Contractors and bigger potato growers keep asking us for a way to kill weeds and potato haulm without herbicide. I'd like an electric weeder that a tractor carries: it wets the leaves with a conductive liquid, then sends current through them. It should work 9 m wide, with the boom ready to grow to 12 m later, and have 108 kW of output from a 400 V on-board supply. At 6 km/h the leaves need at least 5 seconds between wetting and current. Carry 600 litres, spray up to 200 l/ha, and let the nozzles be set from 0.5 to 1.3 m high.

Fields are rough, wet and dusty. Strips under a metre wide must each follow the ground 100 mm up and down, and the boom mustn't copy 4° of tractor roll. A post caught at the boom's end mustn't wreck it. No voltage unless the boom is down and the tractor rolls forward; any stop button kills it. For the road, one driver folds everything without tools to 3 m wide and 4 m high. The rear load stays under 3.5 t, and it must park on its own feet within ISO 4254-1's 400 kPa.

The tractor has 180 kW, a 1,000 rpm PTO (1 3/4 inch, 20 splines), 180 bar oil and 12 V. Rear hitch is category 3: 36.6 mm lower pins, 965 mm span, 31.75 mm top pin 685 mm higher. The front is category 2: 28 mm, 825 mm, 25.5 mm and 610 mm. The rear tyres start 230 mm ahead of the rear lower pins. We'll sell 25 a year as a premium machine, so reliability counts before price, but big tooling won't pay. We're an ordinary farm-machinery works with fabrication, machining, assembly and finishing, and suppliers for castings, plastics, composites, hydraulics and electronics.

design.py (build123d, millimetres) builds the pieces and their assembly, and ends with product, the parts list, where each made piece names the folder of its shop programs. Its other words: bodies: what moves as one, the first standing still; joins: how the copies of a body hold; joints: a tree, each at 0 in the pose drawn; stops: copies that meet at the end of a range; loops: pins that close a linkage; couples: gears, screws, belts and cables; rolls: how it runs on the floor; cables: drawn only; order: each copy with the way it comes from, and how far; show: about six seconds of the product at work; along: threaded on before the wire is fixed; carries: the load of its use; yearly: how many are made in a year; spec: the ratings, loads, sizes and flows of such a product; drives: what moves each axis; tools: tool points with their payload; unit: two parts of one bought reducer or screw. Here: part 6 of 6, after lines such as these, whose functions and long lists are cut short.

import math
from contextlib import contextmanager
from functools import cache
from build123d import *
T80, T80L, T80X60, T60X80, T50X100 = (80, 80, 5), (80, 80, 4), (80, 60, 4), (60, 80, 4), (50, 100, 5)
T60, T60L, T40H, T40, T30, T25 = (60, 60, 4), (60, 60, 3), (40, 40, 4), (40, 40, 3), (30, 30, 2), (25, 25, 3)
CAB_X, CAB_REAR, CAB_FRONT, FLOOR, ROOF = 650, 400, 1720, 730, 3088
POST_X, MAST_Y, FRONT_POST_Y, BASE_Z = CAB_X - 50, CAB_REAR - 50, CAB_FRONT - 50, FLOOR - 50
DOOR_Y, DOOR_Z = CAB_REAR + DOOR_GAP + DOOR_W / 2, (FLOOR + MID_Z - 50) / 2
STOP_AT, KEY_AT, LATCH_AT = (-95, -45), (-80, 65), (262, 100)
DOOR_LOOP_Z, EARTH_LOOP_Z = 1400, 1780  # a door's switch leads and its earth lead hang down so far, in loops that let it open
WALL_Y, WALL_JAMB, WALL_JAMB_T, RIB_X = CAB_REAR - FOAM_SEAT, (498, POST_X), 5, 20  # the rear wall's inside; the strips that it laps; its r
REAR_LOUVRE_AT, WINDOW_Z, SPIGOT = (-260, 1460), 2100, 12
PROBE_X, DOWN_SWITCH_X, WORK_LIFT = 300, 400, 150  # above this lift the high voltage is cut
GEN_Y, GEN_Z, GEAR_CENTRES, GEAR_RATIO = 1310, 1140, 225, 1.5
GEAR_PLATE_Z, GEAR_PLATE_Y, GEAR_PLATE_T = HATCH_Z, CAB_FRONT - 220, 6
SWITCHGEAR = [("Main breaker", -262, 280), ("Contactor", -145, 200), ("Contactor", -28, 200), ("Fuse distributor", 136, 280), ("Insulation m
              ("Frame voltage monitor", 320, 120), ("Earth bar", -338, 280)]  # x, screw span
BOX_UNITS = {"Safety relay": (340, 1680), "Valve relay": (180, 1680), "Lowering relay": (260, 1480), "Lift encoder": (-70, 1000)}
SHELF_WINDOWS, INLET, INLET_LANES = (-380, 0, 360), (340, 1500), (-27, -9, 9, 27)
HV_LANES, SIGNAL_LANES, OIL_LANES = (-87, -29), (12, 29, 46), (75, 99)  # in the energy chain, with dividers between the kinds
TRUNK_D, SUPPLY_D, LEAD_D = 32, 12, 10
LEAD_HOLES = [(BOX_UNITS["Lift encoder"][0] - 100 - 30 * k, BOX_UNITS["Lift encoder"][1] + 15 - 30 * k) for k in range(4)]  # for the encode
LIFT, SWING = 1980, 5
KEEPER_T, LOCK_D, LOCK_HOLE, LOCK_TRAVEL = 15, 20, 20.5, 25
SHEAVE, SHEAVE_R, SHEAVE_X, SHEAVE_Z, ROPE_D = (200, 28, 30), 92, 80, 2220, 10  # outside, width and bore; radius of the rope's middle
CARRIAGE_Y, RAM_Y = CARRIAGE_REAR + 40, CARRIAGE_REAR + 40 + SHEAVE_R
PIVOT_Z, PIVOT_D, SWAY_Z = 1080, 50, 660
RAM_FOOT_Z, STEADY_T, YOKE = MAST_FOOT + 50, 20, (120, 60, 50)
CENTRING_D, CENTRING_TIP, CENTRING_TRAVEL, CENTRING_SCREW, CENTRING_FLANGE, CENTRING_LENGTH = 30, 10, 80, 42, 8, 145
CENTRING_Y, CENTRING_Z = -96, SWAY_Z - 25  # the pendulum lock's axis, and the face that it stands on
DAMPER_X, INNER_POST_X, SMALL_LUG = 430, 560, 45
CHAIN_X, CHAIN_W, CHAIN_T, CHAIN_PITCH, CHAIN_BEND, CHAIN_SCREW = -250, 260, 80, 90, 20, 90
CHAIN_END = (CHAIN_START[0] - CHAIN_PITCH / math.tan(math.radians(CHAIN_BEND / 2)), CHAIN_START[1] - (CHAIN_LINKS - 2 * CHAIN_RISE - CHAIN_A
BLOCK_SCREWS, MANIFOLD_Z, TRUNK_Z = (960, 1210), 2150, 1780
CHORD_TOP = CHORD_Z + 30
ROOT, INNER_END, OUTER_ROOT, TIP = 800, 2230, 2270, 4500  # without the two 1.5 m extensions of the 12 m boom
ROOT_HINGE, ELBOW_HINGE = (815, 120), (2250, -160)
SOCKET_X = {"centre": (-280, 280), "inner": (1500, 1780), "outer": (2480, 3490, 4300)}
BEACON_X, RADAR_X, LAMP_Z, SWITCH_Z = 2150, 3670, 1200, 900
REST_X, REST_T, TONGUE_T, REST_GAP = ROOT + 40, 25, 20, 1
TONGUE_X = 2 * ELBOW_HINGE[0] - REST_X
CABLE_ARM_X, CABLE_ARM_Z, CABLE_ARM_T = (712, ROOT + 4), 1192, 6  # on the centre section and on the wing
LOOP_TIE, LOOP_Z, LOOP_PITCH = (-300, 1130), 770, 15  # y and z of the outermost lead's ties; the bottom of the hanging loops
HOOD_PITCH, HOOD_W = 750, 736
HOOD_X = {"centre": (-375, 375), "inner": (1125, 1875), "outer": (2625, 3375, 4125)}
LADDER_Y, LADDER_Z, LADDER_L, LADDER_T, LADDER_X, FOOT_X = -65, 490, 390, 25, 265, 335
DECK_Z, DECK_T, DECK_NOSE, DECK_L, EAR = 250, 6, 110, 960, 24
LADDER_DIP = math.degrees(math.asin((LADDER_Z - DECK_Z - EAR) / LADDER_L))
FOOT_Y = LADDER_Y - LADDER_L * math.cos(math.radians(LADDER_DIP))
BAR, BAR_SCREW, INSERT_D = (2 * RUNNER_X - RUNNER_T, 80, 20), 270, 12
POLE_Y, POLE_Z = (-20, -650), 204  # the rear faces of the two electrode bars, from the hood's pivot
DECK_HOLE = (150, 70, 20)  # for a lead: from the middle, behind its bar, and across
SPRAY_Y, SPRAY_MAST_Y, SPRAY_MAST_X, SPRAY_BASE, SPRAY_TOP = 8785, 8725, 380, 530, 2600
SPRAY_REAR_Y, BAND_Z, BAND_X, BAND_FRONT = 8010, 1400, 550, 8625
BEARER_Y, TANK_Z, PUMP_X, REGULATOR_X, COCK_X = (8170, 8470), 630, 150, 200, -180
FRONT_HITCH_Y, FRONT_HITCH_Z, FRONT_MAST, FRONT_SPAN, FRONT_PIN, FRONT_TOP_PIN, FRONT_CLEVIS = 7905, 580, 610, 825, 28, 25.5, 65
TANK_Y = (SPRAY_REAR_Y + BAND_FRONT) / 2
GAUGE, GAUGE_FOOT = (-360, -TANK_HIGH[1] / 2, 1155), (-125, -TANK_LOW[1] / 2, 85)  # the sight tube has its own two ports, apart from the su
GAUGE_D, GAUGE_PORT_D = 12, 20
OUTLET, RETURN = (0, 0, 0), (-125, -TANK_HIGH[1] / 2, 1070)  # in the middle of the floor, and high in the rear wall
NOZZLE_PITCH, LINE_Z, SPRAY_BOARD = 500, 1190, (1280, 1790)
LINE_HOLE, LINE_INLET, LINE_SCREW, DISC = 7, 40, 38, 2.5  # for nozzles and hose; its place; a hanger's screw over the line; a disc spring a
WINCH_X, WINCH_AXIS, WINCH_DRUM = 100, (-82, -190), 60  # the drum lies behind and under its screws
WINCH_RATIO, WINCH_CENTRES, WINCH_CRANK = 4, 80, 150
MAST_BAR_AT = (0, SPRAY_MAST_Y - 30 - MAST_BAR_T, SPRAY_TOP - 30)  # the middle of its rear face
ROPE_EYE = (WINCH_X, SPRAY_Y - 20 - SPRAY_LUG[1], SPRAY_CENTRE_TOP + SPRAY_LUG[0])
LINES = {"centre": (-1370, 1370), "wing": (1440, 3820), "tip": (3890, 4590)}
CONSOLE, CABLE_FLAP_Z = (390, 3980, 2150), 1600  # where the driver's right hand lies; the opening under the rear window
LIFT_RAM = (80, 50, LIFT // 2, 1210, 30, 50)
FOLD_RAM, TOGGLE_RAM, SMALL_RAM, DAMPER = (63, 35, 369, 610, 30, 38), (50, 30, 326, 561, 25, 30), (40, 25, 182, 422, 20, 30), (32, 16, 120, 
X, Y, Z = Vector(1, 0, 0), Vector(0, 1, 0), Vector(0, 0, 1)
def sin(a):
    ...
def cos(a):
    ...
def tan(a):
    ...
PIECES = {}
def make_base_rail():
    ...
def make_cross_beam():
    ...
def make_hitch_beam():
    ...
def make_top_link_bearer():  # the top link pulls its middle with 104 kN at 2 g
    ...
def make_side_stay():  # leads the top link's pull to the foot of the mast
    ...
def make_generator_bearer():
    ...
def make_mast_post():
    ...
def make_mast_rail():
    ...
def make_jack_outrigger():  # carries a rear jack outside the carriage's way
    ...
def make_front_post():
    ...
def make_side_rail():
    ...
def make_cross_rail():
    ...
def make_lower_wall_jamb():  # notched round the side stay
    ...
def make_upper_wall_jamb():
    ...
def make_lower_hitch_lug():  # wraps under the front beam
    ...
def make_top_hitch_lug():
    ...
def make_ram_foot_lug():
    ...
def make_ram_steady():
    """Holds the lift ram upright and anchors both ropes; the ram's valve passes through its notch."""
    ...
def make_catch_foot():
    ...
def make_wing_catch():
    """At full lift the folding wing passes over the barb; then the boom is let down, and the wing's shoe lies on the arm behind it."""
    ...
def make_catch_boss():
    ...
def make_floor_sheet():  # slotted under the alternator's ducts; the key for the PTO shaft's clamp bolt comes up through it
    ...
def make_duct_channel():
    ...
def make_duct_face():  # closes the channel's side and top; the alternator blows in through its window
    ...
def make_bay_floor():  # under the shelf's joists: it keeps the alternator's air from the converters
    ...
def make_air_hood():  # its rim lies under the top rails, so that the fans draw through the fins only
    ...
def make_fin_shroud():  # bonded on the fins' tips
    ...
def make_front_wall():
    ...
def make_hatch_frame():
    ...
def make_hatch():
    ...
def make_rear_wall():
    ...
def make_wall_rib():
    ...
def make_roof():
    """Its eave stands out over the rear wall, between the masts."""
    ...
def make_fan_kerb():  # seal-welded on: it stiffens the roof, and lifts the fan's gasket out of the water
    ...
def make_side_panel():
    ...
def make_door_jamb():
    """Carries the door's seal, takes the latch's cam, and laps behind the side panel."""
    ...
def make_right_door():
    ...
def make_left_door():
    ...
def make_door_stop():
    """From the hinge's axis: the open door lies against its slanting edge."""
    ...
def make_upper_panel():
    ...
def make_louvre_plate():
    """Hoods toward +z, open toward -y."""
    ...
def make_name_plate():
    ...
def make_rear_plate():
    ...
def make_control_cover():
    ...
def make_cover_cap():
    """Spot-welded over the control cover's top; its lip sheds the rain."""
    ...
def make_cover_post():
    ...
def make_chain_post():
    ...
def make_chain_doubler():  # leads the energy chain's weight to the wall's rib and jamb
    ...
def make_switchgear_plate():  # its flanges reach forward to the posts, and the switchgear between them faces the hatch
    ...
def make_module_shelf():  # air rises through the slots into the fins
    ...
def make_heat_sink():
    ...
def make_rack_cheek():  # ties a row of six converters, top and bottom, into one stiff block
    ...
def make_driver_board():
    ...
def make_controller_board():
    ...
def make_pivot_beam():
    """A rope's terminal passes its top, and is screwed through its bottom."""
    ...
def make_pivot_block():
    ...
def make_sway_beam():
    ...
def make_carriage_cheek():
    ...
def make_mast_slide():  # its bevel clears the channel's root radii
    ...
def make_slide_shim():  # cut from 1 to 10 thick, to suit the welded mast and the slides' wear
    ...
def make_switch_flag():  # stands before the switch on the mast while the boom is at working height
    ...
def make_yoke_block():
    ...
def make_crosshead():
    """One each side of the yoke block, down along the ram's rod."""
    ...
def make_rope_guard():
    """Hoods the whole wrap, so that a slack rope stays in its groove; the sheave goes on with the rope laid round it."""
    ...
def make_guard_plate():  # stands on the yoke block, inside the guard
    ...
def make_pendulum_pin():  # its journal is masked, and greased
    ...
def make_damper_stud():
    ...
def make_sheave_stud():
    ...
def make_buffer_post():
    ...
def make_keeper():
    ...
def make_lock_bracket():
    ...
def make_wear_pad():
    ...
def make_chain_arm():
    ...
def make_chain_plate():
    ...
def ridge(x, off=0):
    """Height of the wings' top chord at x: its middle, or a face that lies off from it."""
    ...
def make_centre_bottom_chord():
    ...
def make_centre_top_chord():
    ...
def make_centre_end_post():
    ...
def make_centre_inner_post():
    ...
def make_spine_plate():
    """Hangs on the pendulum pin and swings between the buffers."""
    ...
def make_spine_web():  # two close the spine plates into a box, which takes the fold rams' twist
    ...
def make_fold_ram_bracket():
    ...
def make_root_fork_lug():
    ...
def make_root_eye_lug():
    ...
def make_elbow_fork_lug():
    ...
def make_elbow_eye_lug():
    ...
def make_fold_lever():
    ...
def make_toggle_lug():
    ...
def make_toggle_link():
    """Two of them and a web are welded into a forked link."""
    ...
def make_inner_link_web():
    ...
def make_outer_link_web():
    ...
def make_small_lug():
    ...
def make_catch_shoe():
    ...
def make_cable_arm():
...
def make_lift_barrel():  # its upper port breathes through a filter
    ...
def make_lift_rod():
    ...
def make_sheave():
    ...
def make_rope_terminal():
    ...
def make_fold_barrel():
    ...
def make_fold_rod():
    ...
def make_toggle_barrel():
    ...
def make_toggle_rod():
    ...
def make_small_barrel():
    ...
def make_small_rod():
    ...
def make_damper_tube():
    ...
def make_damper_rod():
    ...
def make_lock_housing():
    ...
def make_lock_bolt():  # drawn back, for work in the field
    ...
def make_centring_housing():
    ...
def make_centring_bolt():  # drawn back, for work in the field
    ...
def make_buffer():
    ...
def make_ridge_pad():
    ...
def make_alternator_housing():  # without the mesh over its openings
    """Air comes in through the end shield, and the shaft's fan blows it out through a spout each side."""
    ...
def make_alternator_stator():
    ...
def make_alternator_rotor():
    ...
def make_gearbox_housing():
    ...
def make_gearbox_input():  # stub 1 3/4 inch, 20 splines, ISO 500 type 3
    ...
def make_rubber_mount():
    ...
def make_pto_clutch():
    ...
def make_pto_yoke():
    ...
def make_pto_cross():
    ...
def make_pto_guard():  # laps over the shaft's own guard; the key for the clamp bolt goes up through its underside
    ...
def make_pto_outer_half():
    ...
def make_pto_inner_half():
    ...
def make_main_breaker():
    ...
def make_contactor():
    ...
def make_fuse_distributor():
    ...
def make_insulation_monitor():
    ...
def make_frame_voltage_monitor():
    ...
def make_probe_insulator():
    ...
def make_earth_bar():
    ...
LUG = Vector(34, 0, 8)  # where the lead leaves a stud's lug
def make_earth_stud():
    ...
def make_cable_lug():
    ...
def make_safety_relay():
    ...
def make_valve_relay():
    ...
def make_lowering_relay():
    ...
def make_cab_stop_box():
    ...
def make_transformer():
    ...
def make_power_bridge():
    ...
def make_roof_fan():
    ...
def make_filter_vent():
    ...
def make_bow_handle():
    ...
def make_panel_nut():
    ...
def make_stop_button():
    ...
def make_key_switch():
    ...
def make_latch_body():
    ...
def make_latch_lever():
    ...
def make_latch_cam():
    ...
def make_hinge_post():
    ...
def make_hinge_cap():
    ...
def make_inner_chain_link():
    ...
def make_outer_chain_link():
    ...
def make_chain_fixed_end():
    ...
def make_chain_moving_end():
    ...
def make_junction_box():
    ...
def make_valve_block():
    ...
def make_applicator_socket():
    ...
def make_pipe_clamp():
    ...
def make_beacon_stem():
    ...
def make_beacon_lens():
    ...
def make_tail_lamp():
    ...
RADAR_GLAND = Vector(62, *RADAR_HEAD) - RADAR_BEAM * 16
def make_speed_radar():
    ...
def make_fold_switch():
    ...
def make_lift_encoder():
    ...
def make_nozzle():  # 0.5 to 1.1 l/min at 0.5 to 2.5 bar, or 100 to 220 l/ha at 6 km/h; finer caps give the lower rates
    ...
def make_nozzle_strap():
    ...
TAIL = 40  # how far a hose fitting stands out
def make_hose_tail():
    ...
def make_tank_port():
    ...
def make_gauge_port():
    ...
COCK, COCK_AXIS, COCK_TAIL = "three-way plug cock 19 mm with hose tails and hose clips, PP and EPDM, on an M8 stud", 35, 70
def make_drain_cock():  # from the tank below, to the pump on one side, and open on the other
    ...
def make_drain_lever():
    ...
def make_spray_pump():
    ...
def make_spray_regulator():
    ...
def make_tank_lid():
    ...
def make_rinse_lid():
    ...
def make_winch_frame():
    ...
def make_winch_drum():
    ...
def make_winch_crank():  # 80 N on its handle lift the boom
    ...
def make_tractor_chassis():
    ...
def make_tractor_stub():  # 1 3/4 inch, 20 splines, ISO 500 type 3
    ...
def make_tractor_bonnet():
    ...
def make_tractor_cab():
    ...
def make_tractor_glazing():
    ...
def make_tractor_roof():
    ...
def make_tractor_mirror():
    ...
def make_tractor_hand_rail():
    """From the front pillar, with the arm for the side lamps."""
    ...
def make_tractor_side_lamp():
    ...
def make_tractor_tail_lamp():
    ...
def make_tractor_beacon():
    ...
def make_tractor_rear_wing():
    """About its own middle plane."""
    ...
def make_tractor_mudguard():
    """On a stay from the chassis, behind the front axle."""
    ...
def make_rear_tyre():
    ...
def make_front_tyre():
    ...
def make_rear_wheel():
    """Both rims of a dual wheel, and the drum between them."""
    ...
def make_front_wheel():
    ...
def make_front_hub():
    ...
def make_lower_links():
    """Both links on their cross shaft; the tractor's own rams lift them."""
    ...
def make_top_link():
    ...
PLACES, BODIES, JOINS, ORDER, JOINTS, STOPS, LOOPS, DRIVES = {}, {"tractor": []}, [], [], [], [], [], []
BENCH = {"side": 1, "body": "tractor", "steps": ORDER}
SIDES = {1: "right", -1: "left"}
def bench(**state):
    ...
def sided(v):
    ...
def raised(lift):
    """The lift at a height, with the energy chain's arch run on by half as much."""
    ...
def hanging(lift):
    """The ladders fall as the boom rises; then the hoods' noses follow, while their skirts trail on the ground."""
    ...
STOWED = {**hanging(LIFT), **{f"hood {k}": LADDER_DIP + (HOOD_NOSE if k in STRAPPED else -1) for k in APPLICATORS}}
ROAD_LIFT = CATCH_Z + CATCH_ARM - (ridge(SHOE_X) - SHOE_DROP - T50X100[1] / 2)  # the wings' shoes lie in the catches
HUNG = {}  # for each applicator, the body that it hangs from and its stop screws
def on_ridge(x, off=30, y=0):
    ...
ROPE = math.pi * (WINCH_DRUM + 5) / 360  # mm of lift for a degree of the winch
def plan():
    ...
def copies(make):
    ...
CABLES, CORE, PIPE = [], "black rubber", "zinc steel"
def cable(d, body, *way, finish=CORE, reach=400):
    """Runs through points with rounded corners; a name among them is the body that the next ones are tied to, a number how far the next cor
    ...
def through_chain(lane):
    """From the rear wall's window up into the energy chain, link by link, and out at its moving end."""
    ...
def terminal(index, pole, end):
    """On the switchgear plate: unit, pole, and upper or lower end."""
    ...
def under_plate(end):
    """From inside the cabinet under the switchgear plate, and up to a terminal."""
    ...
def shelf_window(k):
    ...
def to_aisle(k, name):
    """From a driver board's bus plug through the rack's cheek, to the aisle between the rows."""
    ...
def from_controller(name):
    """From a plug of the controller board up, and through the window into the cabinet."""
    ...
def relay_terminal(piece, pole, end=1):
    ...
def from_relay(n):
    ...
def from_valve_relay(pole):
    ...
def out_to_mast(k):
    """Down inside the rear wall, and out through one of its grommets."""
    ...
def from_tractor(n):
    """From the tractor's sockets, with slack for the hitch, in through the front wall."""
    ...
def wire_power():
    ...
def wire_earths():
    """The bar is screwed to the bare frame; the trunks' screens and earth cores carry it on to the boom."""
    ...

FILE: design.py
def wire_controls():
    block_z = sum(BLOCK_SCREWS) / 2
    cable(SUPPLY_D, "tractor", *from_tractor(0), (300, 700, 1700), *from_controller("tractor")[::-1])
    cable(SUPPLY_D, "tractor", *from_tractor(1), (200, 750, 1700), *from_valve_relay(0)[::-1])
    first, lane = to_aisle(0, "in"), (INLET_LANES[1], shelf_window(0))
    cable(6, "frame", *from_controller("converters"), (*lane, 2250), (*lane, first[-1][2]), *first[::-1], finish="#6a3d9a plastic", reach=22)
    cable(6, "frame", *from_controller("monitor"), *under_plate(terminal(4, 1, -1)), reach=50)
    x, z = BOX_UNITS["Lift encoder"]
    for k, head in enumerate((from_controller("encoder"), from_relay(9))):
        cable(6, "frame", *head, *out_to_mast(k), (x - 35, WALL_Y - 35, LEAD_HOLES[k][1]), reach=30)
    cable(1, "frame", (x, WALL_Y - 50, z + 35), "lift rod", (-40, RAM_Y + YOKE[1] / 2 + 12, SHEAVE_Z - 90), finish="stainless steel")  # the encoder's draw wire
    valve = Vector(0, RAM_Y - LOCK_VALVE.Y, RAM_FOOT_Z + LOCK_VALVE.X)
    source, feed, out = relay_terminal("Valve relay", 2), relay_terminal("Lowering relay", 0), relay_terminal("Lowering relay", 2)
    cable(6, "frame", source, source + Z * 70, (feed.X, feed.Y, source.Z + 70), feed, reach=30)
    cable(6, "frame", out, (out.X, out.Y, 1810), (215, out.Y, 1810), (215, out.Y, WINDOW_Z), (215, WALL_Y + 160, WINDOW_Z), *out_to_mast(2),
          (LEAD_HOLES[2][0], MAST_Y, 830), (0, MAST_Y, 830), valve + Vector(0, 3, 220), valve + Y * 3, reach=30)
    switch = Vector(DOWN_SWITCH_X - 15, MAST_Y - 63, BASE_Z)
    cable(6, "frame", *from_relay(10), *out_to_mast(3), (LEAD_HOLES[3][0], MAST_Y, 770), (switch.X - 130, MAST_Y, 770), (switch.X - 70, switch.Y, 770), switch - X * 70, switch, reach=30)
    plug = from_controller("relay")[:2]
    low = from_relay(0)[:2]
    cable(6, "frame", *plug, (plug[1].X, plug[1].Y, low[1].Z + 40), *low[::-1], reach=30)
    for pole, piece in enumerate(("Valve relay", "Lowering relay")):  # coil and feedback contact
        a, b = relay_terminal("Safety relay", pole, -1), relay_terminal(piece, 2, -1)
        cable(6, "frame", a, a - Z * 40, (a.X, a.Y - 10, b.Z - 90), b + Vector(0, -10, -90), b - Z * 40, b, reach=30)
    for n in (1, 2):
        _, x, span = SWITCHGEAR[n]
        cable(6, "frame", *from_relay(n), *under_plate(Vector(x, GEAR_PLATE_Y + 100, GEAR_PLATE_Z + 15 - span / 2)), reach=30)
    a, b = [Vector(x + 30, GEAR_PLATE_Y + 100, GEAR_PLATE_Z + 15 - span / 2) for _, x, span in SWITCHGEAR[1:3]]  # their mirror contacts, in series
    cable(6, "frame", *from_relay(15), *under_plate(b), reach=30)
    cable(6, "frame", a, a - Z * 50, b + Vector(-60, 0, -50), b - X * 60, reach=30)
    for n, end in ((11, terminal(4, 2, -1)), (12, terminal(5, 1, -1))):
        cable(6, "frame", *from_relay(n), *under_plate(end), reach=30)
    for s, side in SIDES.items():
        for n, (spot, depth) in enumerate(((STOP_AT, 45), (KEY_AT, 45), (LATCH_AT, 14))):
            end = Vector(s * (CAB_X - depth), DOOR_Y + spot[0] - 11 * (n == 2), DOOR_Z + spot[1])
            x = s * (CAB_X - 80 - 8 * n)
            lead = [end - Y * 40, (x, end.Y - 90, end.Z)] if n == 2 else [(x, end.Y, end.Z)]
            cable(5, f"{side} door", end, *lead, (x, 570, end.Z), (x, 570, DOOR_LOOP_Z), (x, 490, DOOR_LOOP_Z), "frame", (x, 490, 1950),
                  *[(-200, 600, 1950), (300, 600, 1950)] * (s < 0), *from_relay(3 + n + 3 * (s < 0))[::-1], reach=30)
    box = Vector(CONSOLE) + Vector(0, -80, 30)
    cable(SUPPLY_D, "tractor", box, box - Y * 140, (box.X, box.Y - 200, CABLE_FLAP_Z), (box.X, 3000, CABLE_FLAP_Z), *from_tractor(2)[1:], (440, 750, 1700), *from_relay(13)[::-1], reach=120)
    cable(6, "tractor", box + Y * 160, box + Y * 220, box + Vector(0, 220, -30), reach=20)  # to the tractor's own stop input
    for n, (lane, head) in enumerate(zip(SIGNAL_LANES, (from_controller("boom"), from_valve_relay(1), from_relay(14)))):
        x = 470 + 18 * n
        cable(SUPPLY_D, "frame", *head, (100, 650, TRUNK_Z), (CHAIN_X + lane, 650, TRUNK_Z), *through_chain(lane), (CHAIN_X + lane, CHAIN_END[0], 900), "centre", (x, -290, 900), (x, -100, 920),
              (x, -100, block_z - 100), reach=60)
    for d, x, z in ((6, 460, 90), (10, 476, 130), (10, 492, 50)):  # the pendulum lock's switch, and its hoses
        end = Vector(25, CENTRING_Y, CENTRING_Z + z)
        cable(d, "centre", (x, -60, block_z - 100), (x, -70, 940), (x, -240, 900), (x, -240, end.Z), "carriage", end + X * 150, end, reach=60)


def reeve_lift():
    """Each rope runs from the steady over its sheave, and down to the carriage."""
    for x in (-SHEAVE_X, SHEAVE_X):
        over = [Vector(x, RAM_Y, SHEAVE_Z) + Vector(0, cos(a), sin(a)) * SHEAVE_R / cos(22.5) for a in (22.5, 67.5, 112.5, 157.5)]
        cable(ROPE_D, "frame", (x, RAM_Y + SHEAVE_R, BASE_Z + STEADY_T / 2 + 25), "lift rod", *over, "carriage", (x, CARRIAGE_Y, PIVOT_Z - T80[1] / 2 + T80[2] + 25),
              finish="stainless steel", reach=SHEAVE_R * tan(22.5))


def over_root(side, lane, low):
    """Over a cable arm each side of the root hinge, and down beyond the wing's rest to a height. The loop hangs behind the rest's nose, and swings past its root side in the fold."""
    layer, row = divmod(lane, 5)
    front, back, top = -55 - LOOP_PITCH * row, LOOP_TIE[0] + LOOP_PITCH * row, LOOP_TIE[1] + 110 - LOOP_PITCH * row
    near, far, bottom = CABLE_ARM_X[0] + 10 * (layer + 1), CABLE_ARM_X[1] + 10 * (3 - layer), LOOP_Z + 10 * (layer + row)
    down = REST_X + 100 - 10 * layer
    return [(near, front, 915), (near, front, top), (near, back, top), (near, back, bottom),
            f"{side} inner wing", (far, back, bottom), (far, back, top), (down, front, top), (down, front, low)]


def along_wing(side, lane, x):
    """Along the rear of the truss, under the way of the catch, and over the elbow if x lies beyond it."""
    outer, y, low = f"{side} outer wing", -42 - 16 * (lane // 5), 975 - 16 * (lane % 5)
    height = lambda x: ridge(x, -45) - 16 * (lane % 5)
    way = over_root(side, lane, low) + [(1080, y, low), (1300, y, low), (1400, y, height(1400))]
    if x < INNER_END:
        return way + [(x, y, height(x))]
    spread, gx = 55 + 14 * (lane % 5), ELBOW_HINGE[0]
    return way + [(2040, y, height(2040)), (gx - spread, y - 60, 950), (gx - spread, y - 60, 760), outer, (gx + spread, y - 60, 760), (gx + spread, y - 60, 940),
                  (2470, y, height(2470))] + [(x, y, height(x))] * (x > 2600)


def wire_boom(side):
    s, low = BENCH["side"], sum(BLOCK_SCREWS) / 2 - 102
    pairs = [(SOCKET_X["centre"][1], HOOD_X["centre"][1])] + [p for section in ("inner", "outer") for p in zip(SOCKET_X[section], HOOD_X[section])]
    for n, (x, hood) in enumerate(pairs):
        k = round(s * hood / HOOD_PITCH + 6.5)
        gland = Vector(s * (22 * k - 143 - INNER_POST_X), -72 - 15 * n, low)
        start, inlet = [gland, (gland.X, gland.Y, 915)], Vector(x + 24, 0, CHORD_TOP + 125)
        trunk = [(x + 100, -55, 915)] if n == 0 else [(620, gland.Y, 915)] * (s > 0) + along_wing(side, 5 - n, x + 100)
        cable(14, "centre", *start, *trunk, (x + 110, -45, inlet.Z + 60), inlet + X * 85, inlet, reach=110)
        down, up = Vector(0, -cos(LADDER_DIP), -sin(LADDER_DIP)), Vector(0, -sin(LADDER_DIP), cos(LADDER_DIP))
        for j, pole in enumerate(POLE_Y):
            hole, run = Vector(hood + s * DECK_HOLE[0], FOOT_Y + pole - DECK_HOLE[1], DECK_Z), Vector(hood + s * DECK_HOLE[0] + 12 * j, LADDER_Y, LADDER_Z)
            outlet = Vector(x - 34, 0, CHORD_TOP + 30 + 14 * j)
            end = Vector(hood + s * (BAR_SCREW - LUG.X + 4), FOOT_Y + pole - 11, POLE_Z)
            cable(LEAD_D, HUNG[k][0], outlet, outlet - X * 65, outlet + Vector(-65, -80, -20), (run.X, -80, 570 + 11 * j), f"ladder {k}", run + down * 130 + up * 22, run + down * 320 + up * 22,
                  f"hood {k}", *[(run.X + 10, FOOT_Y - 110, DECK_Z + 8), (run.X, hole.Y + 150, DECK_Z + 8)] * j, 32, hole + Z * 45, (hole.X, hole.Y, POLE_Z), end - X * s * 45, end, reach=90)
    lock, copy = Vector(REST_X, ELBOW_HINGE[1] + 18, ridge(TONGUE_X) - 62), side == "left"
    sensor = lambda piece, spec: [sided((PLACES[piece][copy] * Location(ram_plug(spec) + Z * h)).position) for h in (70, 0)]
    into = lambda end, way: [end + way * 60, end]
    ways = [along_wing(side, 5, 2040) + into(on_ridge(BEACON_X, 70, -13), -Y),
            over_root(side, 6, SWITCH_Z) + [(ROOT - 13, -70, SWITCH_Z), (ROOT - 13, -15, SWITCH_Z)],
            along_wing(side, 7, 2470)[:-1] + into(Vector(OUTER_ROOT - 13, -15, SWITCH_Z), -Y),
            along_wing(side, 8, 4330) + [(4330, -65, LAMP_Z - 130)] + into(Vector(TIP - 58, 55, LAMP_Z), -X),
            over_root(side, 12, lock.Z) + into(lock, Y),
            along_wing(side, 13, 1500)[:-2] + [f"{side} toggle ram barrel"] + sensor("Toggle barrel", TOGGLE_RAM),
            [(300, -150, 930), f"{side} fold ram barrel"] + sensor("Fold barrel", FOLD_RAM)]
    radar = Vector(RADAR_X - RADAR_GLAND.X - 5, RADAR_GLAND.Y, CHORD_TOP + RADAR_GLAND.Z)
    for n, way in enumerate(ways + [along_wing(side, 9, RADAR_X - 200) + into(radar, -X)] * (s < 0)):
        plug = Vector(s * (INNER_POST_X + 20 + 10 * n + 2 * s), -64 - s, low + 2)
        cable(6, "centre", plug, (plug.X, plug.Y, 940), *[(620, -60, 940)] * (s < 0 and way is not ways[-1]), *way, reach=110)
    port = Vector(s * (INNER_POST_X + 60 + 20 * s), -90, low + 2)
    cable(10, "centre", port, (port.X, port.Y, 925), *[(620, -90, 925)] * (s < 0), *over_root(side, 14, lock.Z - 25), *into(lock - Z * 25, Y), reach=110)  # the wing lock's hose


def ram_port(barrel, spec, end):
    """Where a hose leaves one of a ram's ports, and a point above it; as on the right side."""
    return [sided((barrel * Location((ram_ports(spec)[end], 0, spec[0] / 2 + h))).position) for h in (8, 90)]


def plumb_boom(side):
    s, copy, top = BENCH["side"], side == "left", sum(BLOCK_SCREWS) / 2 + 100
    inner, outer = f"{side} inner wing", f"{side} outer wing"
    for end, y in enumerate((-13, 13)):
        pipe = lambda x: on_ridge(x, 46, y)
        port = Vector(s * (INNER_POST_X + 26 * s + 52 * s * end), -100, top)
        arch, axis = 1400 if s > 0 else 1290, Vector(*ROOT_HINGE, 1300 + 20 * end)  # bowed over the hinge's axis, the hose keeps its length
        cable(14, "centre", port + Y * -10, port + Vector(0, -10, 90), port + Vector(0, -170, 90), (port.X, -270, 1000), f"{side} fold ram barrel", *ram_port(PLACES["Fold barrel"][copy], FOLD_RAM, end)[::-1])
        cable(14, "centre", port + Y * 25, (port.X, -75, arch + 20 * end), (680, y, arch + 20 * end), axis - X * 85, axis, inner, axis + X * 85, pipe(950), pipe(1020))
        cable(12, inner, pipe(1020), pipe(2020), finish=PIPE)
        tee = pipe(1620 + 60 * end)
        cable(14, inner, tee - Y * 6, tee + Vector(0, -130, 30), f"{side} toggle ram barrel", *ram_port(PLACES["Toggle barrel"][copy], TOGGLE_RAM, end)[::-1])
        bow = Vector(*ELBOW_HINGE, 1180 + y) + Y * (y - 30)  # behind the elbow's axis, so that the hose stays slack through the whole fold
        cable(14, inner, pipe(2020), pipe(2090), bow - X * 70, outer, bow + X * 70, pipe(2400), pipe(2480))
        cable(12, outer, pipe(2480), pipe(4280), finish=PIPE)
        cable(12, outer, pipe(4280), pipe(4380), pipe(4380) + Vector(0, -70, 70), *ram_port(PLACES["Small barrel"][copy], SMALL_RAM, end)[::-1])


def plumb_supply():
    """All oil goes under the cabinet, and none through it."""
    for end, lane in enumerate(OIL_LANES):
        x, start, riser = INNER_POST_X - 30 - 25 * end, 225 + 28 * end, CHAIN_X + lane
        cable(20, "tractor", (start, 2880, 1340), (start, 2500, 1340), "frame", (start, 2100, 590), (start, 1500, 590), (riser, 800, 590), (riser, 262, 590), (riser, 262, 1600),
              *through_chain(lane), (CHAIN_X + lane, CHAIN_END[0], 850), "centre",
              (x, -330, 850), (x, -100, 900), (x, -100, sum(BLOCK_SCREWS) / 2 - 100), reach=110)
    port, x = Vector(0, RAM_Y + LIFT_RAM[0] / 2 + 8, RAM_FOOT_Z + ram_ports(LIFT_RAM)[0]), 200
    cable(16, "tractor", (x, 2880, 1340), (x, 2500, 1340), "frame", (x, 2100, 570), (x, 800, 570), (0, 480, port.Z), port, reach=200)


def plumb_sprayer():
    pump, valves = Vector(PUMP_X, SPRAY_REAR_Y - 125, TANK_Z + 80), Vector(REGULATOR_X, SPRAY_REAR_Y - 95, FRONT_HITCH_Z + FRONT_MAST)
    outlet, inlet = [Vector(0, TANK_Y, TANK_Z) + Vector(p) + way * (TAIL - 10) for p, way in ((OUTLET, -Z), (RETURN, -Y))]
    cock = Vector(COCK_X, SPRAY_REAR_Y - 25 - COCK_AXIS, TANK_Z - 50)
    cable(26, "tractor", outlet, outlet - Z * 170, cock - Z * 150, cock - Z * (COCK_TAIL - 10), reach=85)
    cable(26, "tractor", cock + X * (COCK_TAIL - 10), cock + X * 140, (cock.X + 140, pump.Y, pump.Z), pump - X * 120)
    top, foot = [Vector(0, TANK_Y - TAIL + 2, TANK_Z) + Vector(p) for p in (GAUGE, GAUGE_FOOT)]
    y = top.Y - 40
    cable(GAUGE_D, "tractor", top, (top.X, y, top.Z), (top.X, y, BAND_Z - 40), (foot.X, y, BAND_Z - 180), (foot.X, y, foot.Z), foot, finish="#b9a878 plastic", reach=38)
    relief = valves + Vector(-90, 0, 85)
    cable(26, "tractor", relief, relief + Z * 160, (inlet.X, inlet.Y - 110, inlet.Z - 170), inlet - Y * 110, inlet, reach=90)  # what the nozzles don't take goes back
    cable(20, "tractor", pump + X * 120, pump + X * 165, pump + Vector(165, 0, 280), valves + Vector(180, 0, -80), valves + X * 180, valves + X * 120)
    for x in (-15, 15):
        cable(16, "tractor", (150 + 3 * x, 6900, 1000), (150 + 3 * x, 7300, 1000), pump + Vector(x, -400, 0), pump + Vector(x, -155, 0))
    cable(8, "tractor", (80, 6900, 1100), (80, 7600, 1100), valves + Vector(-30, -150, 0), valves + Vector(-30, -22, 0))
    for n, (s, section) in enumerate(((1, "wing"), (1, "tip"), (-1, "wing"), (-1, "tip"), (-1, "centre"))):
        with bench(side=s):
            side, start, x = SIDES[s], Vector(s * (valves.X + 90 - 60 * (n // 2) + 14 * (n % 2) - 7), valves.Y, valves.Z + 85), 600 + 14 * n
            inlet = Vector(abs(LINES[section][0] + LINE_INLET), SPRAY_Y, LINE_Z - T25[1] / 2 - TAIL + 10)
            way = [start, start + Z * 70, (x, start.Y, start.Z + 70), (x, 8380, 1345), (x, 8460, 880), "spray centre", (x, SPRAY_Y - 60, 920), (x, SPRAY_Y - 30, LINE_Z + 30 - 14 * (n % 2))]
            way += [(1150, SPRAY_Y - 30, way[-1][2])] + [f"{side} spray wing"] * (section != "centre")
            if section == "tip":
                way += [(1550, SPRAY_Y - 30, LINE_Z + 30), (3700, SPRAY_Y - 30, LINE_Z + 30), f"{side} spray tip"]
            cable(11, "tractor", *way, inlet + Vector(-90, -30, -50), inlet - Z * 50, inlet, reach=120)
    for copy, (s, side) in enumerate(SIDES.items(), 2):
        with bench(side=s):
            for end in (0, 1):
                port, above = ram_port(PLACES["Small barrel"][copy], SMALL_RAM, end)
                x, y = 680 + 16 * end, SPRAY_Y - 170 - 16 * end
                cable(12, "tractor", (x - 450, 6900, 1050), (x - 450, 7500, 1050), (x, 7900, 1100), (x, 8280, 1345), (x, 8360, 880), "spray centre", (x, y, 920),
                      (x, y, above.Z), (port.X, y, above.Z), f"{side} spray ram barrel", above, port, reach=150)
    drum, eye = Vector(MAST_BAR_AT) + Vector(WINCH_X, *WINCH_AXIS), Vector(ROPE_EYE)
    cable(5, "winch", drum + Y * (WINCH_DRUM + 5) / 2, "spray centre", eye + X * 25, eye - X * 25, eye + Vector(15, -18, 150), finish="stainless steel")


def lay_cables():
    wire_power()
    wire_earths()
    wire_controls()
    reeve_lift()
    plumb_supply()
    plumb_sprayer()
    for s, side in SIDES.items():
        with bench(side=s):
            wire_boom(side)
            plumb_boom(side)


plan()
lay_cables()

if __name__ == "__main__":
    assembly = Compound(children=[
        *copies(make_tractor_chassis),  # Tractor chassis
        *copies(make_tractor_bonnet),  # Tractor bonnet
        *copies(make_tractor_cab),  # Tractor cab
        *copies(make_tractor_glazing),  # Tractor glazing
        *copies(make_tractor_roof),  # Tractor roof
        *copies(make_tractor_beacon),  # Tractor beacon
        *copies(make_lower_links),  # Lower links
        *copies(make_top_link),  # Top link
        *copies(make_tractor_stub),  # Tractor stub
        *copies(make_tractor_rear_wing),  # Tractor rear wing
        *copies(make_tractor_tail_lamp),  # Tractor tail lamp
        *copies(make_tractor_mirror),  # Tractor mirror
        *copies(make_tractor_hand_rail),  # Tractor hand rail
        *copies(make_tractor_side_lamp),  # Tractor side lamp
        *copies(make_tractor_mudguard),  # Tractor mudguard
        *copies(make_rear_wheel),  # Rear wheel
        *copies(make_rear_tyre),  # Rear tyre
        *copies(make_front_wheel),  # Front wheel
        *copies(make_front_tyre),  # Front tyre
        *copies(make_front_hub),  # Front hub
        *copies(make_cab_stop_box),  # Cab stop box
        *copies(make_hitch_beam),  # Hitch beam
        *copies(make_base_rail),  # Base rail
        *copies(make_mast_post),  # Mast post

        *copies(make_front_post),  # Front post
        *copies(make_mast_rail),  # Mast rail
        *copies(make_jack_outrigger),  # Jack outrigger
        *copies(make_side_rail),  # Side rail
        *copies(make_side_stay),  # Side stay
        *copies(make_rivet_nut_m10),  # Rivet nut m10
        *copies(make_spacer_nut),  # Spacer nut
        *copies(make_generator_bearer),  # Generator bearer
        *copies(make_rivet_nut_m12),  # Rivet nut m12
        *copies(make_earth_stud),  # Earth stud
        *copies(make_cross_beam),  # Cross beam
        *copies(make_rivet_nut_m8),  # Rivet nut m8
        *copies(make_top_link_bearer),  # Top link bearer
        *copies(make_lower_hitch_lug),  # Lower hitch lug
        *copies(make_ram_foot_lug),  # Ram foot lug
        *copies(make_ram_steady),  # Ram steady
        *copies(make_jack_tube),  # Jack tube
        *copies(make_jack_leg),  # Jack leg
        *copies(make_floor_sheet),  # Floor sheet
        *copies(make_duct_face),  # Duct face
        *copies(make_duct_channel),  # Duct channel
        *copies(make_duct_gasket),  # Duct gasket
        *copies(make_bay_floor),  # Bay floor
        *copies(make_bay_grommet),  # Bay grommet
        *copies(make_hood_spacer),  # Hood spacer
        *copies(make_air_hood),  # Air hood
        *copies(make_sink_gasket),  # Sink gasket
        *copies(make_cross_rail),  # Cross rail
        *copies(make_lower_wall_jamb),  # Lower wall jamb
        *copies(make_upper_wall_jamb),  # Upper wall jamb
        *copies(make_rivet_nut_m6),  # Rivet nut m6
        *copies(make_switchgear_plate),  # Switchgear plate
        *copies(make_front_wall),  # Front wall
        *copies(make_top_hitch_lug),  # Top hitch lug
        *copies(make_hatch_frame),  # Hatch frame
        *copies(make_roof),  # Roof
        *copies(make_fan_kerb),  # Fan kerb
        *copies(make_door_jamb),  # Door jamb
        *copies(make_side_panel),  # Side panel
        *copies(make_name_plate),  # Name plate
        *copies(make_plate_rivet),  # Plate rivet
        *copies(make_door_seal),  # Door seal
        *copies(make_right_door),  # Right door
        *copies(make_filter_vent),  # Filter vent
        *copies(make_stop_button),  # Stop button
        *copies(make_key_switch),  # Key switch
        *copies(make_latch_body),  # Latch body
        *copies(make_latch_lever),  # Latch lever
        *copies(make_panel_nut),  # Panel nut
        *copies(make_hinge_post),  # Hinge post
        *copies(make_hinge_cap),  # Hinge cap
        *copies(make_latch_cam),  # Latch cam
        *copies(make_door_stop),  # Door stop
        *copies(make_left_door),  # Left door
        *copies(make_pto_guard),  # Pto guard
        *copies(make_panel_screw),  # Panel screw
        *copies(make_rubber_mount),  # Rubber mount
        *copies(make_alternator_housing),  # Alternator housing
        *copies(make_alternator_stator),  # Alternator stator
        *copies(make_gearbox_housing),  # Gearbox housing
        *copies(make_alternator_rotor),  # Alternator rotor
        *copies(make_gearbox_input),  # Gearbox input
        *copies(make_lock_nut_m12),  # Lock nut m12
        *copies(make_nose_grommet),  # Nose grommet
        *copies(make_main_breaker),  # Main breaker
        *copies(make_cap_screw_m6),  # Cap screw m6
        *copies(make_contactor),  # Contactor
        *copies(make_fuse_distributor),  # Fuse distributor
        *copies(make_insulation_monitor),  # Insulation monitor
        *copies(make_frame_voltage_monitor),  # Frame voltage monitor
        *copies(make_earth_bar),  # Earth bar
        *copies(make_fan_gasket),  # Fan gasket
        *copies(make_roof_fan),  # Roof fan
        *copies(make_wall_screw),  # Wall screw
        *copies(make_module_shelf),  # Module shelf
        *copies(make_rack_cheek),  # Rack cheek
        *copies(make_heat_sink),  # Heat sink
        *copies(make_fin_shroud),  # Fin shroud
        *copies(make_transformer),  # Transformer
        *copies(make_module_screw),  # Module screw
        *copies(make_power_bridge),  # Power bridge
        *copies(make_driver_board),  # Driver board
        *copies(make_board_screw),  # Board screw
        *copies(make_rear_wall),  # Rear wall
        *copies(make_louvre_plate),  # Louvre plate
        *copies(make_wall_rib),  # Wall rib
        *copies(make_chain_doubler),  # Chain doubler
        *copies(make_cover_post),  # Cover post
        *copies(make_chain_post),  # Chain post
        *copies(make_filter_mat),  # Filter mat
        *copies(make_wall_gasket),  # Wall gasket
        *copies(make_cover_gasket),  # Cover gasket
        *copies(make_grommet),  # Grommet
        *copies(make_trunk_grommet),  # Trunk grommet
        *copies(make_control_grommet),  # Control grommet
        *copies(make_junction_box),  # Junction box
        *copies(make_cover_bolt),  # Cover bolt
        *copies(make_lock_nut_m8),  # Lock nut m8
        *copies(make_standoff),  # Standoff
        *copies(make_clinch_nut),  # Clinch nut
        *copies(make_controller_board),  # Controller board
        *copies(make_safety_relay),  # Safety relay
        *copies(make_valve_relay),  # Valve relay
        *copies(make_lowering_relay),  # Lowering relay
        *copies(make_lift_encoder),  # Lift encoder
        *copies(make_control_cover),  # Control cover
        *copies(make_cover_cap),  # Cover cap
        *copies(make_rear_plate),  # Rear plate
        *copies(make_fold_switch),  # Fold switch
        *copies(make_probe_insulator),  # Probe insulator
        *copies(make_inlet_grommet),  # Inlet grommet
        *copies(make_hatch),  # Hatch
        *copies(make_hatch_gasket),  # Hatch gasket
        *copies(make_bow_handle),  # Bow handle
        *copies(make_upper_panel),  # Upper panel
        *copies(make_panel_gasket),  # Panel gasket
        *copies(make_catch_foot),  # Catch foot
        *copies(make_wing_catch),  # Wing catch
        *copies(make_catch_boss),  # Catch boss
        *copies(make_long_bolt_m10),  # Long bolt m10
        *copies(make_lift_barrel),  # Lift barrel
        *copies(make_lift_rod),  # Lift rod
        *copies(make_lift_pin),  # Lift pin
        *copies(make_circlip_30),  # Circlip 30
        *copies(make_rope_terminal),  # Rope terminal
        *copies(make_lock_nut_m16),  # Lock nut m16
        *copies(make_pivot_block),  # Pivot block
        *copies(make_pendulum_pin),  # Pendulum pin
        *copies(make_pivot_beam),  # Pivot beam
        *copies(make_carriage_cheek),  # Carriage cheek
        *copies(make_sway_beam),  # Sway beam
        *copies(make_switch_flag),  # Switch flag
        *copies(make_buffer_post),  # Buffer post
        *copies(make_damper_stud),  # Damper stud
        *copies(make_chain_arm),  # Chain arm
        *copies(make_chain_plate),  # Chain plate
        *copies(make_wear_pad),  # Wear pad
        *copies(make_pad_screw),  # Pad screw
        *copies(make_slide_shim),  # Slide shim
        *copies(make_mast_slide),  # Mast slide
        *copies(make_stop_screw),  # Stop screw
        *copies(make_yoke_block),  # Yoke block
        *copies(make_crosshead),  # Crosshead
        *copies(make_guard_plate),  # Guard plate
        *copies(make_rope_guard),  # Rope guard
        *copies(make_sheave_stud),  # Sheave stud
        *copies(make_sheave),  # Sheave
        *copies(make_eye_screw),  # Eye screw
        *copies(make_centre_bottom_chord),  # Centre bottom chord
        *copies(make_centre_end_post),  # Centre end post
        *copies(make_centre_inner_post),  # Centre inner post
        *copies(make_spine_plate),  # Spine plate
        *copies(make_spine_web),  # Spine web
        *copies(make_centre_top_chord),  # Centre top chord
        *copies(make_fold_ram_bracket),  # Fold ram bracket
        *copies(make_small_lug),  # Small lug
        *copies(make_root_fork_lug),  # Root fork lug
        *copies(make_left_hanger),  # Left hanger
        *copies(make_right_hanger),  # Right hanger
        *copies(make_fork_rib),  # Fork rib
        *copies(make_centring_fork),  # Centring fork
        *copies(make_pendulum_bush),  # Pendulum bush
        *copies(make_applicator_socket),  # Applicator socket
        *copies(make_centre_curtain),  # Centre curtain
        *copies(make_centre_cover),  # Centre cover
        *copies(make_bearing_outer_ring),  # Bearing outer ring
        *copies(make_bearing_inner_ring),  # Bearing inner ring
        *copies(make_number_plate),  # Number plate
        *copies(make_lock_nut_m6),  # Lock nut m6
        *copies(make_damper_tube),  # Damper tube
        *copies(make_damper_rod),  # Damper rod
        *copies(make_small_pin),  # Small pin
        *copies(make_circlip_20),  # Circlip 20
        *copies(make_valve_block),  # Valve block
        *copies(make_long_screw_m8),  # Long screw m8
        *copies(make_circlip_50),  # Circlip 50
        *copies(make_buffer),  # Buffer
        *copies(make_keeper),  # Keeper
        *copies(make_lock_bracket),  # Lock bracket
        *copies(make_centring_housing),  # Centring housing
        *copies(make_centring_bolt),  # Centring bolt
        *copies(make_lock_housing),  # Lock housing
        *copies(make_lock_bolt),  # Lock bolt
        *copies(make_cap_screw_m8),  # Cap screw m8
        *copies(make_keeper_bolt),  # Keeper bolt
        *copies(make_chain_fixed_end),  # Chain fixed end
        *copies(make_inner_chain_link),  # Inner chain link
        *copies(make_outer_chain_link),  # Outer chain link
        *copies(make_chain_moving_end),  # Chain moving end
        *copies(make_short_bolt_m10),  # Short bolt m10
        *copies(make_inner_bottom_chord),  # Inner bottom chord
        *copies(make_root_post),  # Root post
        *copies(make_elbow_post),  # Elbow post
        *copies(make_ram_strut),  # Ram strut
        *copies(make_inner_brace),  # Inner brace
        *copies(make_inner_top_chord),  # Inner top chord
        *copies(make_root_eye_lug),  # Root eye lug
        *copies(make_fold_lever),  # Fold lever
        *copies(make_elbow_fork_lug),  # Elbow fork lug
        *copies(make_toggle_lug),  # Toggle lug
        *copies(make_catch_shoe),  # Catch shoe
        *copies(make_cable_arm),  # Cable arm
        *copies(make_wing_rest),  # Wing rest
        *copies(make_curtain_bracket),  # Curtain bracket
        *copies(make_strap_reel),  # Strap reel
        *copies(make_hinge_bush),  # Hinge bush
        *copies(make_inner_curtain),  # Inner curtain
        *copies(make_inner_cover),  # Inner cover
        *copies(make_pipe_clamp),  # Pipe clamp
        *copies(make_beacon_stem),  # Beacon stem
        *copies(make_beacon_lens),  # Beacon lens
        *copies(make_hinge_pin),  # Hinge pin
        *copies(make_fold_barrel),  # Fold barrel
        *copies(make_fold_rod),  # Fold rod
        *copies(make_outer_bottom_chord),  # Outer bottom chord
        *copies(make_outer_root_post),  # Outer root post
        *copies(make_tip_post),  # Tip post
        *copies(make_outer_top_chord),  # Outer top chord
        *copies(make_first_lattice_bar),  # First lattice bar
        *copies(make_second_lattice_bar),  # Second lattice bar
        *copies(make_third_lattice_bar),  # Third lattice bar
        *copies(make_fourth_lattice_bar),  # Fourth lattice bar
        *copies(make_elbow_eye_lug),  # Elbow eye lug
        *copies(make_board_bracket),  # Board bracket
        *copies(make_wing_tongue),  # Wing tongue
        *copies(make_outer_curtain),  # Outer curtain
        *copies(make_outer_cover),  # Outer cover
        *copies(make_small_barrel),  # Small barrel
        *copies(make_small_rod),  # Small rod
        *copies(make_warning_board),  # Warning board
        *copies(make_tail_lamp),  # Tail lamp
        *copies(make_toggle_link),  # Toggle link
        *copies(make_inner_link_web),  # Inner link web
        *copies(make_outer_link_web),  # Outer link web
        *copies(make_link_bush),  # Link bush
        *copies(make_link_pin),  # Link pin
        *copies(make_circlip_25),  # Circlip 25
        *copies(make_toggle_barrel),  # Toggle barrel
        *copies(make_toggle_rod),  # Toggle rod
        *copies(make_toggle_pin),  # Toggle pin
        *copies(make_speed_radar),  # Speed radar
        *copies(make_deck),  # Deck
        *copies(make_runner),  # Runner
        *copies(make_cross_bar),  # Cross bar
        *copies(make_skirt_bar),  # Skirt bar
        *copies(make_insert_nut),  # Insert nut
        *copies(make_tongue_comb),  # Tongue comb
        *copies(make_busbar),  # Busbar
        *copies(make_cable_lug),  # Cable lug
        *copies(make_hood_screw),  # Hood screw
        *copies(make_lead_bush),  # Lead bush
        *copies(make_skirt),  # Skirt
        *copies(make_ladder),  # Ladder
        *copies(make_hood_bolt),  # Hood bolt
        *copies(make_floating_bolt),  # Floating bolt
        *copies(make_pivot_bolt),  # Pivot bolt
        *copies(make_pto_clutch),  # Pto clutch
        *copies(make_pto_yoke),  # Pto yoke
        *copies(make_pto_cross),  # Pto cross
        *copies(make_pto_outer_half),  # Pto outer half
        *copies(make_pto_inner_half),  # Pto inner half
        *copies(make_clamp_bolt),  # Clamp bolt
        *copies(make_tank_bearer),  # Tank bearer
        *copies(make_spray_runner),  # Spray runner
        *copies(make_spray_upright),  # Spray upright
        *copies(make_band_post),  # Band post
        *copies(make_spray_mast),  # Spray mast
        *copies(make_top_link_beam),  # Top link beam
        *copies(make_band_rail),  # Band rail
        *copies(make_band_side),  # Band side
        *copies(make_front_lower_lug),  # Front lower lug
        *copies(make_knee_plate),  # Knee plate
        *copies(make_spray_foot),  # Spray foot
        *copies(make_spray_sole),  # Spray sole
        *copies(make_front_top_lug),  # Front top lug
        *copies(make_spray_pump),  # Spray pump
        *copies(make_spray_regulator),  # Spray regulator
        *copies(make_drain_cock),  # Drain cock
        *copies(make_drain_lever),  # Drain lever
        *copies(make_tank),  # Tank
        *copies(make_tank_port),  # Tank port
        *copies(make_gauge_port),  # Gauge port
        *copies(make_tank_lid),  # Tank lid
        *copies(make_rinse_lid),  # Rinse lid
        *copies(make_tank_strap),  # Tank strap
        *copies(make_spray_centre_chord),  # Spray centre chord
        *copies(make_spray_sleeve),  # Spray sleeve
        *copies(make_sleeve_rung),  # Sleeve rung
        *copies(make_spray_centre_post),  # Spray centre post
        *copies(make_spray_lug),  # Spray lug
        *copies(make_spray_knuckle),  # Spray knuckle
        *copies(make_board_stand),  # Board stand
        *copies(make_sleeve_liner),  # Sleeve liner
        *copies(make_line_tab),  # Line tab
        *copies(make_centre_spray_line),  # Centre spray line
        *copies(make_line_hanger),  # Line hanger
        *copies(make_hose_tail),  # Hose tail
        *copies(make_nozzle),  # Nozzle
        *copies(make_nozzle_strap),  # Nozzle strap
        *copies(make_spray_mast_bar),  # Spray mast bar
        *copies(make_winch_frame),  # Winch frame
        *copies(make_winch_crank),  # Winch crank
        *copies(make_winch_drum),  # Winch drum
        *copies(make_spray_wing_chord),  # Spray wing chord
        *copies(make_spray_root_post),  # Spray root post
        *copies(make_spray_end_post),  # Spray end post
        *copies(make_spray_wing_ridge),  # Spray wing ridge
        *copies(make_zigzag),  # Zigzag
        *copies(make_spray_lever),  # Spray lever
        *copies(make_spray_end_plate),  # Spray end plate
        *copies(make_wing_spray_line),  # Wing spray line
        *copies(make_spray_hinge_pin),  # Spray hinge pin
        *copies(make_spray_tip_chord),  # Spray tip chord
        *copies(make_spray_tip_rib),  # Spray tip rib
        *copies(make_ridge_pad),  # Ridge pad
        *copies(make_tip_spray_line),  # Tip spray line
        *copies(make_disc_spring),  # Disc spring
        *copies(make_tip_hinge_bolt),  # Tip hinge bolt
        *copies(make_lock_nut_m20),  # Lock nut m20
        *copies(make_lower_link_pin),  # Lower link pin
        *copies(make_linch_pin),  # Linch pin
        *copies(make_front_link_pin),  # Front link pin
        *copies(make_top_link_pin),  # Top link pin
        *copies(make_front_top_pin),  # Front top pin
    ])
FOLDED = {f"{side} {fold}": value for side in SIDES.values() for fold, value in (("inner fold", 90), ("outer fold", 180), ("spray fold", 90))}


product = {
    "name": "Tractor-mounted electric weeder, 9 m set-up",
    "yearly": 25,
    "pieces": PIECES,
    "bodies": BODIES,
    "joins": JOINS,
    "joints": JOINTS,
    "stops": STOPS,
    "loops": LOOPS,
    "couples": [
        {"follows": "rotor", "drive": "pto", "ratio": -GEAR_RATIO, "between": ["Alternator rotor-1", "Gearbox input-1"], "unit": True},
        {"follows": "lift rod", "drive": "lift", "ratio": 0.5, "cable": True},
        {"follows": "winch", "drive": "winch crank", "ratio": -1 / WINCH_RATIO, "between": ["Winch drum-1", "Winch crank-1"], "unit": True},
        {"follows": "spray lift", "drive": "winch", "ratio": ROPE, "cable": True},
    ],
    "drives": DRIVES,
    "tools": [{"on": f"Tongue comb-{k}", "at": [s * (TIP - HOOD_PITCH / 2), FOOT_Y + POLE_Y[0] - 180, 2], "payload_kg": 0} for s, k in ((-1, 1), (1, 23))],
    "carries": [{"on": ["Tank bearer-2", "Tank bearer-3"], "newtons": 8500}],  # a full tank
    "rolls": {"along": [0, 1, 0], "wheels": [[f"{side} rear wheel", f"Rear tyre-{2 * n + 1}"] for n, side in enumerate(SIDES.values())]
              + [[f"{side} front wheel", f"Front tyre-{n + 1}"] for n, side in enumerate(SIDES.values())]},
    # 400 V, three-phase IT system, 209 A from the alternator: 3 x 70 mm2 to the breaker (set to 210 A), through two contactors in series to the fuse distributor. It feeds
    #     twelve converters (15 A each on 20 A fuses, 4 x 2.5 mm2), and on 2 A fuses four roof fans (0.4 A each) and the insulation monitor's probe.
    # 2 to 5 kV, 4.5 A at most from each converter's transformer: a screened pair to the junction box on the rear wall, two trunks through the energy chain to the
    #     box on the boom, a pair to each applicator's socket, and from there one lead to the front and one to the rear busbar.
    # Earth: a lead runs from the earth bar to the alternator, both monitors, the shelf, the rear wall, the hatch, and each door and upper panel; the trunks carry it on to the
    #     boom's centre and each wing. Studs are masked before coating. One chain drags on the soil from the frame, and one from an insulator; they are drawn as cords
    # 12 V, 4.7 A from the tractor (its 7.5 A fuse) to the controller board. Its plugs feed the twelve driver boards (1.6 A, chained with their CAN and two permit lines; each
    #     drives its bridge's gates and reads its current, voltage and heat), the insulation monitor, the safety relay (2 A), and on a fuse of their own the lift encoder and the boom's node.
    # CAN: three separate lines, with the controller as their gateway and 120 ohms at both ends of each. The tractor's bus runs on from its implement socket, which then drops its own
    #     terminator, and ends at an isolated transceiver. The converters' runs from the controller to the last driver board, whose jumper is set. The boom's runs from the
    #     encoder through the controller to the valve block's node, and is terminated in those two.
    # 12 V, 17 A from the tractor (its 20 A fuse) through the valve relay's contacts and the energy chain to the valve block, and from the same contacts through the lowering relay to
    #     the lift ram's lock valve (1.5 A). The node drives the four fold valves and two lock valves (2.5 A each), and reads the four ram transducers, the fold and lock switches and
    #     the radar; beacons and tail lamps (2.5 A) have a core in the same lead from ahead of the contacts. A third lead from the tractor (5 A fuse) runs to the spray regulator (1.7 A).
    # Safety: the relay's inputs are wired to it in two channels, past every processor. They are the stop button and enable switch in the cab, and in the same lead the tractor's
    #     wheel speed and hitch-in-work contact (ISO 11786); both doors' stop buttons, keys and switches; the insulation monitor; the frame voltage monitor, which sees a fault
    #     from the 5 kV side to the frame; the boom-down switch on the mast and the lift encoder; and by a lead of their own from the boom, the four fold switches, the two
    #     inner folds' transducers, the three lock switches and the radar's two channels, which give speed and direction.
    #     It holds the two permit lines and the two contactor coils (0.5 A each) only while the boom is open and within 150 of its lowest, wheels and radar agree on the speed, and
    #     the radar says forward. Permit A is the gate drivers' only supply and permit B their enable, so either stops the bridges whatever a processor does. The contactors open
    #     50 ms later, without load, and nothing starts again until their mirror contacts have closed.
    #     Any stop button also drops the valve relay: the fold valves centre, their supply is dumped, the lift ram locks, and the tractor's stop input cuts its PTO and oil.
    # Oil, 180 bar from the tractor's own valves: one hose to the lift ram, two through the energy chain to the valve block and on to the fold rams and three locks, two to the
    #     spray pump's motor, and two to each ram of the spray boom. Load-holding valves in the rams are the brakes.
    # Folding: only at full lift, with the pendulum locked. The node keeps each outer fold at twice its inner fold's angle by the transducers, and stops both at 5 degrees of error.
    # Lowering: the safety relay closes the lowering relay in two cases only. All four fold switches say open, and under 1200 of lift the machine also rolls forward, so that the
    #     hoods trail out behind. Or both inner folds are home and both wing locks shot, until the encoder has the ram at the catches' height, so that the ropes stay taut.
    #     In between, the lift is locked while the fold valves have power.
    # Spray: from the tank's floor through the drain cock and the pump to the regulator, and by five hoses to the lines with their 18 nozzles; the rest goes back to the tank.
    # Hose ends, glands, plugs and ties are not drawn
    "cables": CABLES,
    "order": ORDER,  # screws without a lock nut go in with threadlocker
    "show": [
        {"move": {"hitch": 0, "roll": 3000, "tractor pto": 900}, "seconds": 2.5, "steady": True},
        *[{"move": hanging(lift), "seconds": 0.15, "steady": True} for lift in range(2 * CHAIN_PITCH, LIFT + 1, 2 * CHAIN_PITCH)],
        {"move": {**STOWED, "pendulum": 2}, "seconds": 0.4},
        {"move": {"hitch": 12, "pendulum lock": 42}, "seconds": 0.4},
        {"move": {"pendulum": 0, "pendulum lock": 65}, "seconds": 0.2},
        {"move": {"pendulum lock": CENTRING_TRAVEL}, "seconds": 0.1},
        {"move": FOLDED, "seconds": 1.4},
        {"move": {**raised(ROAD_LIFT), **{f"{side} wing lock": LOCK_TRAVEL for side in SIDES.values()}}, "seconds": 0.3},
    ],
    "spec": {"grams": 11300000, "volts": 400, "watts": 108000},
}
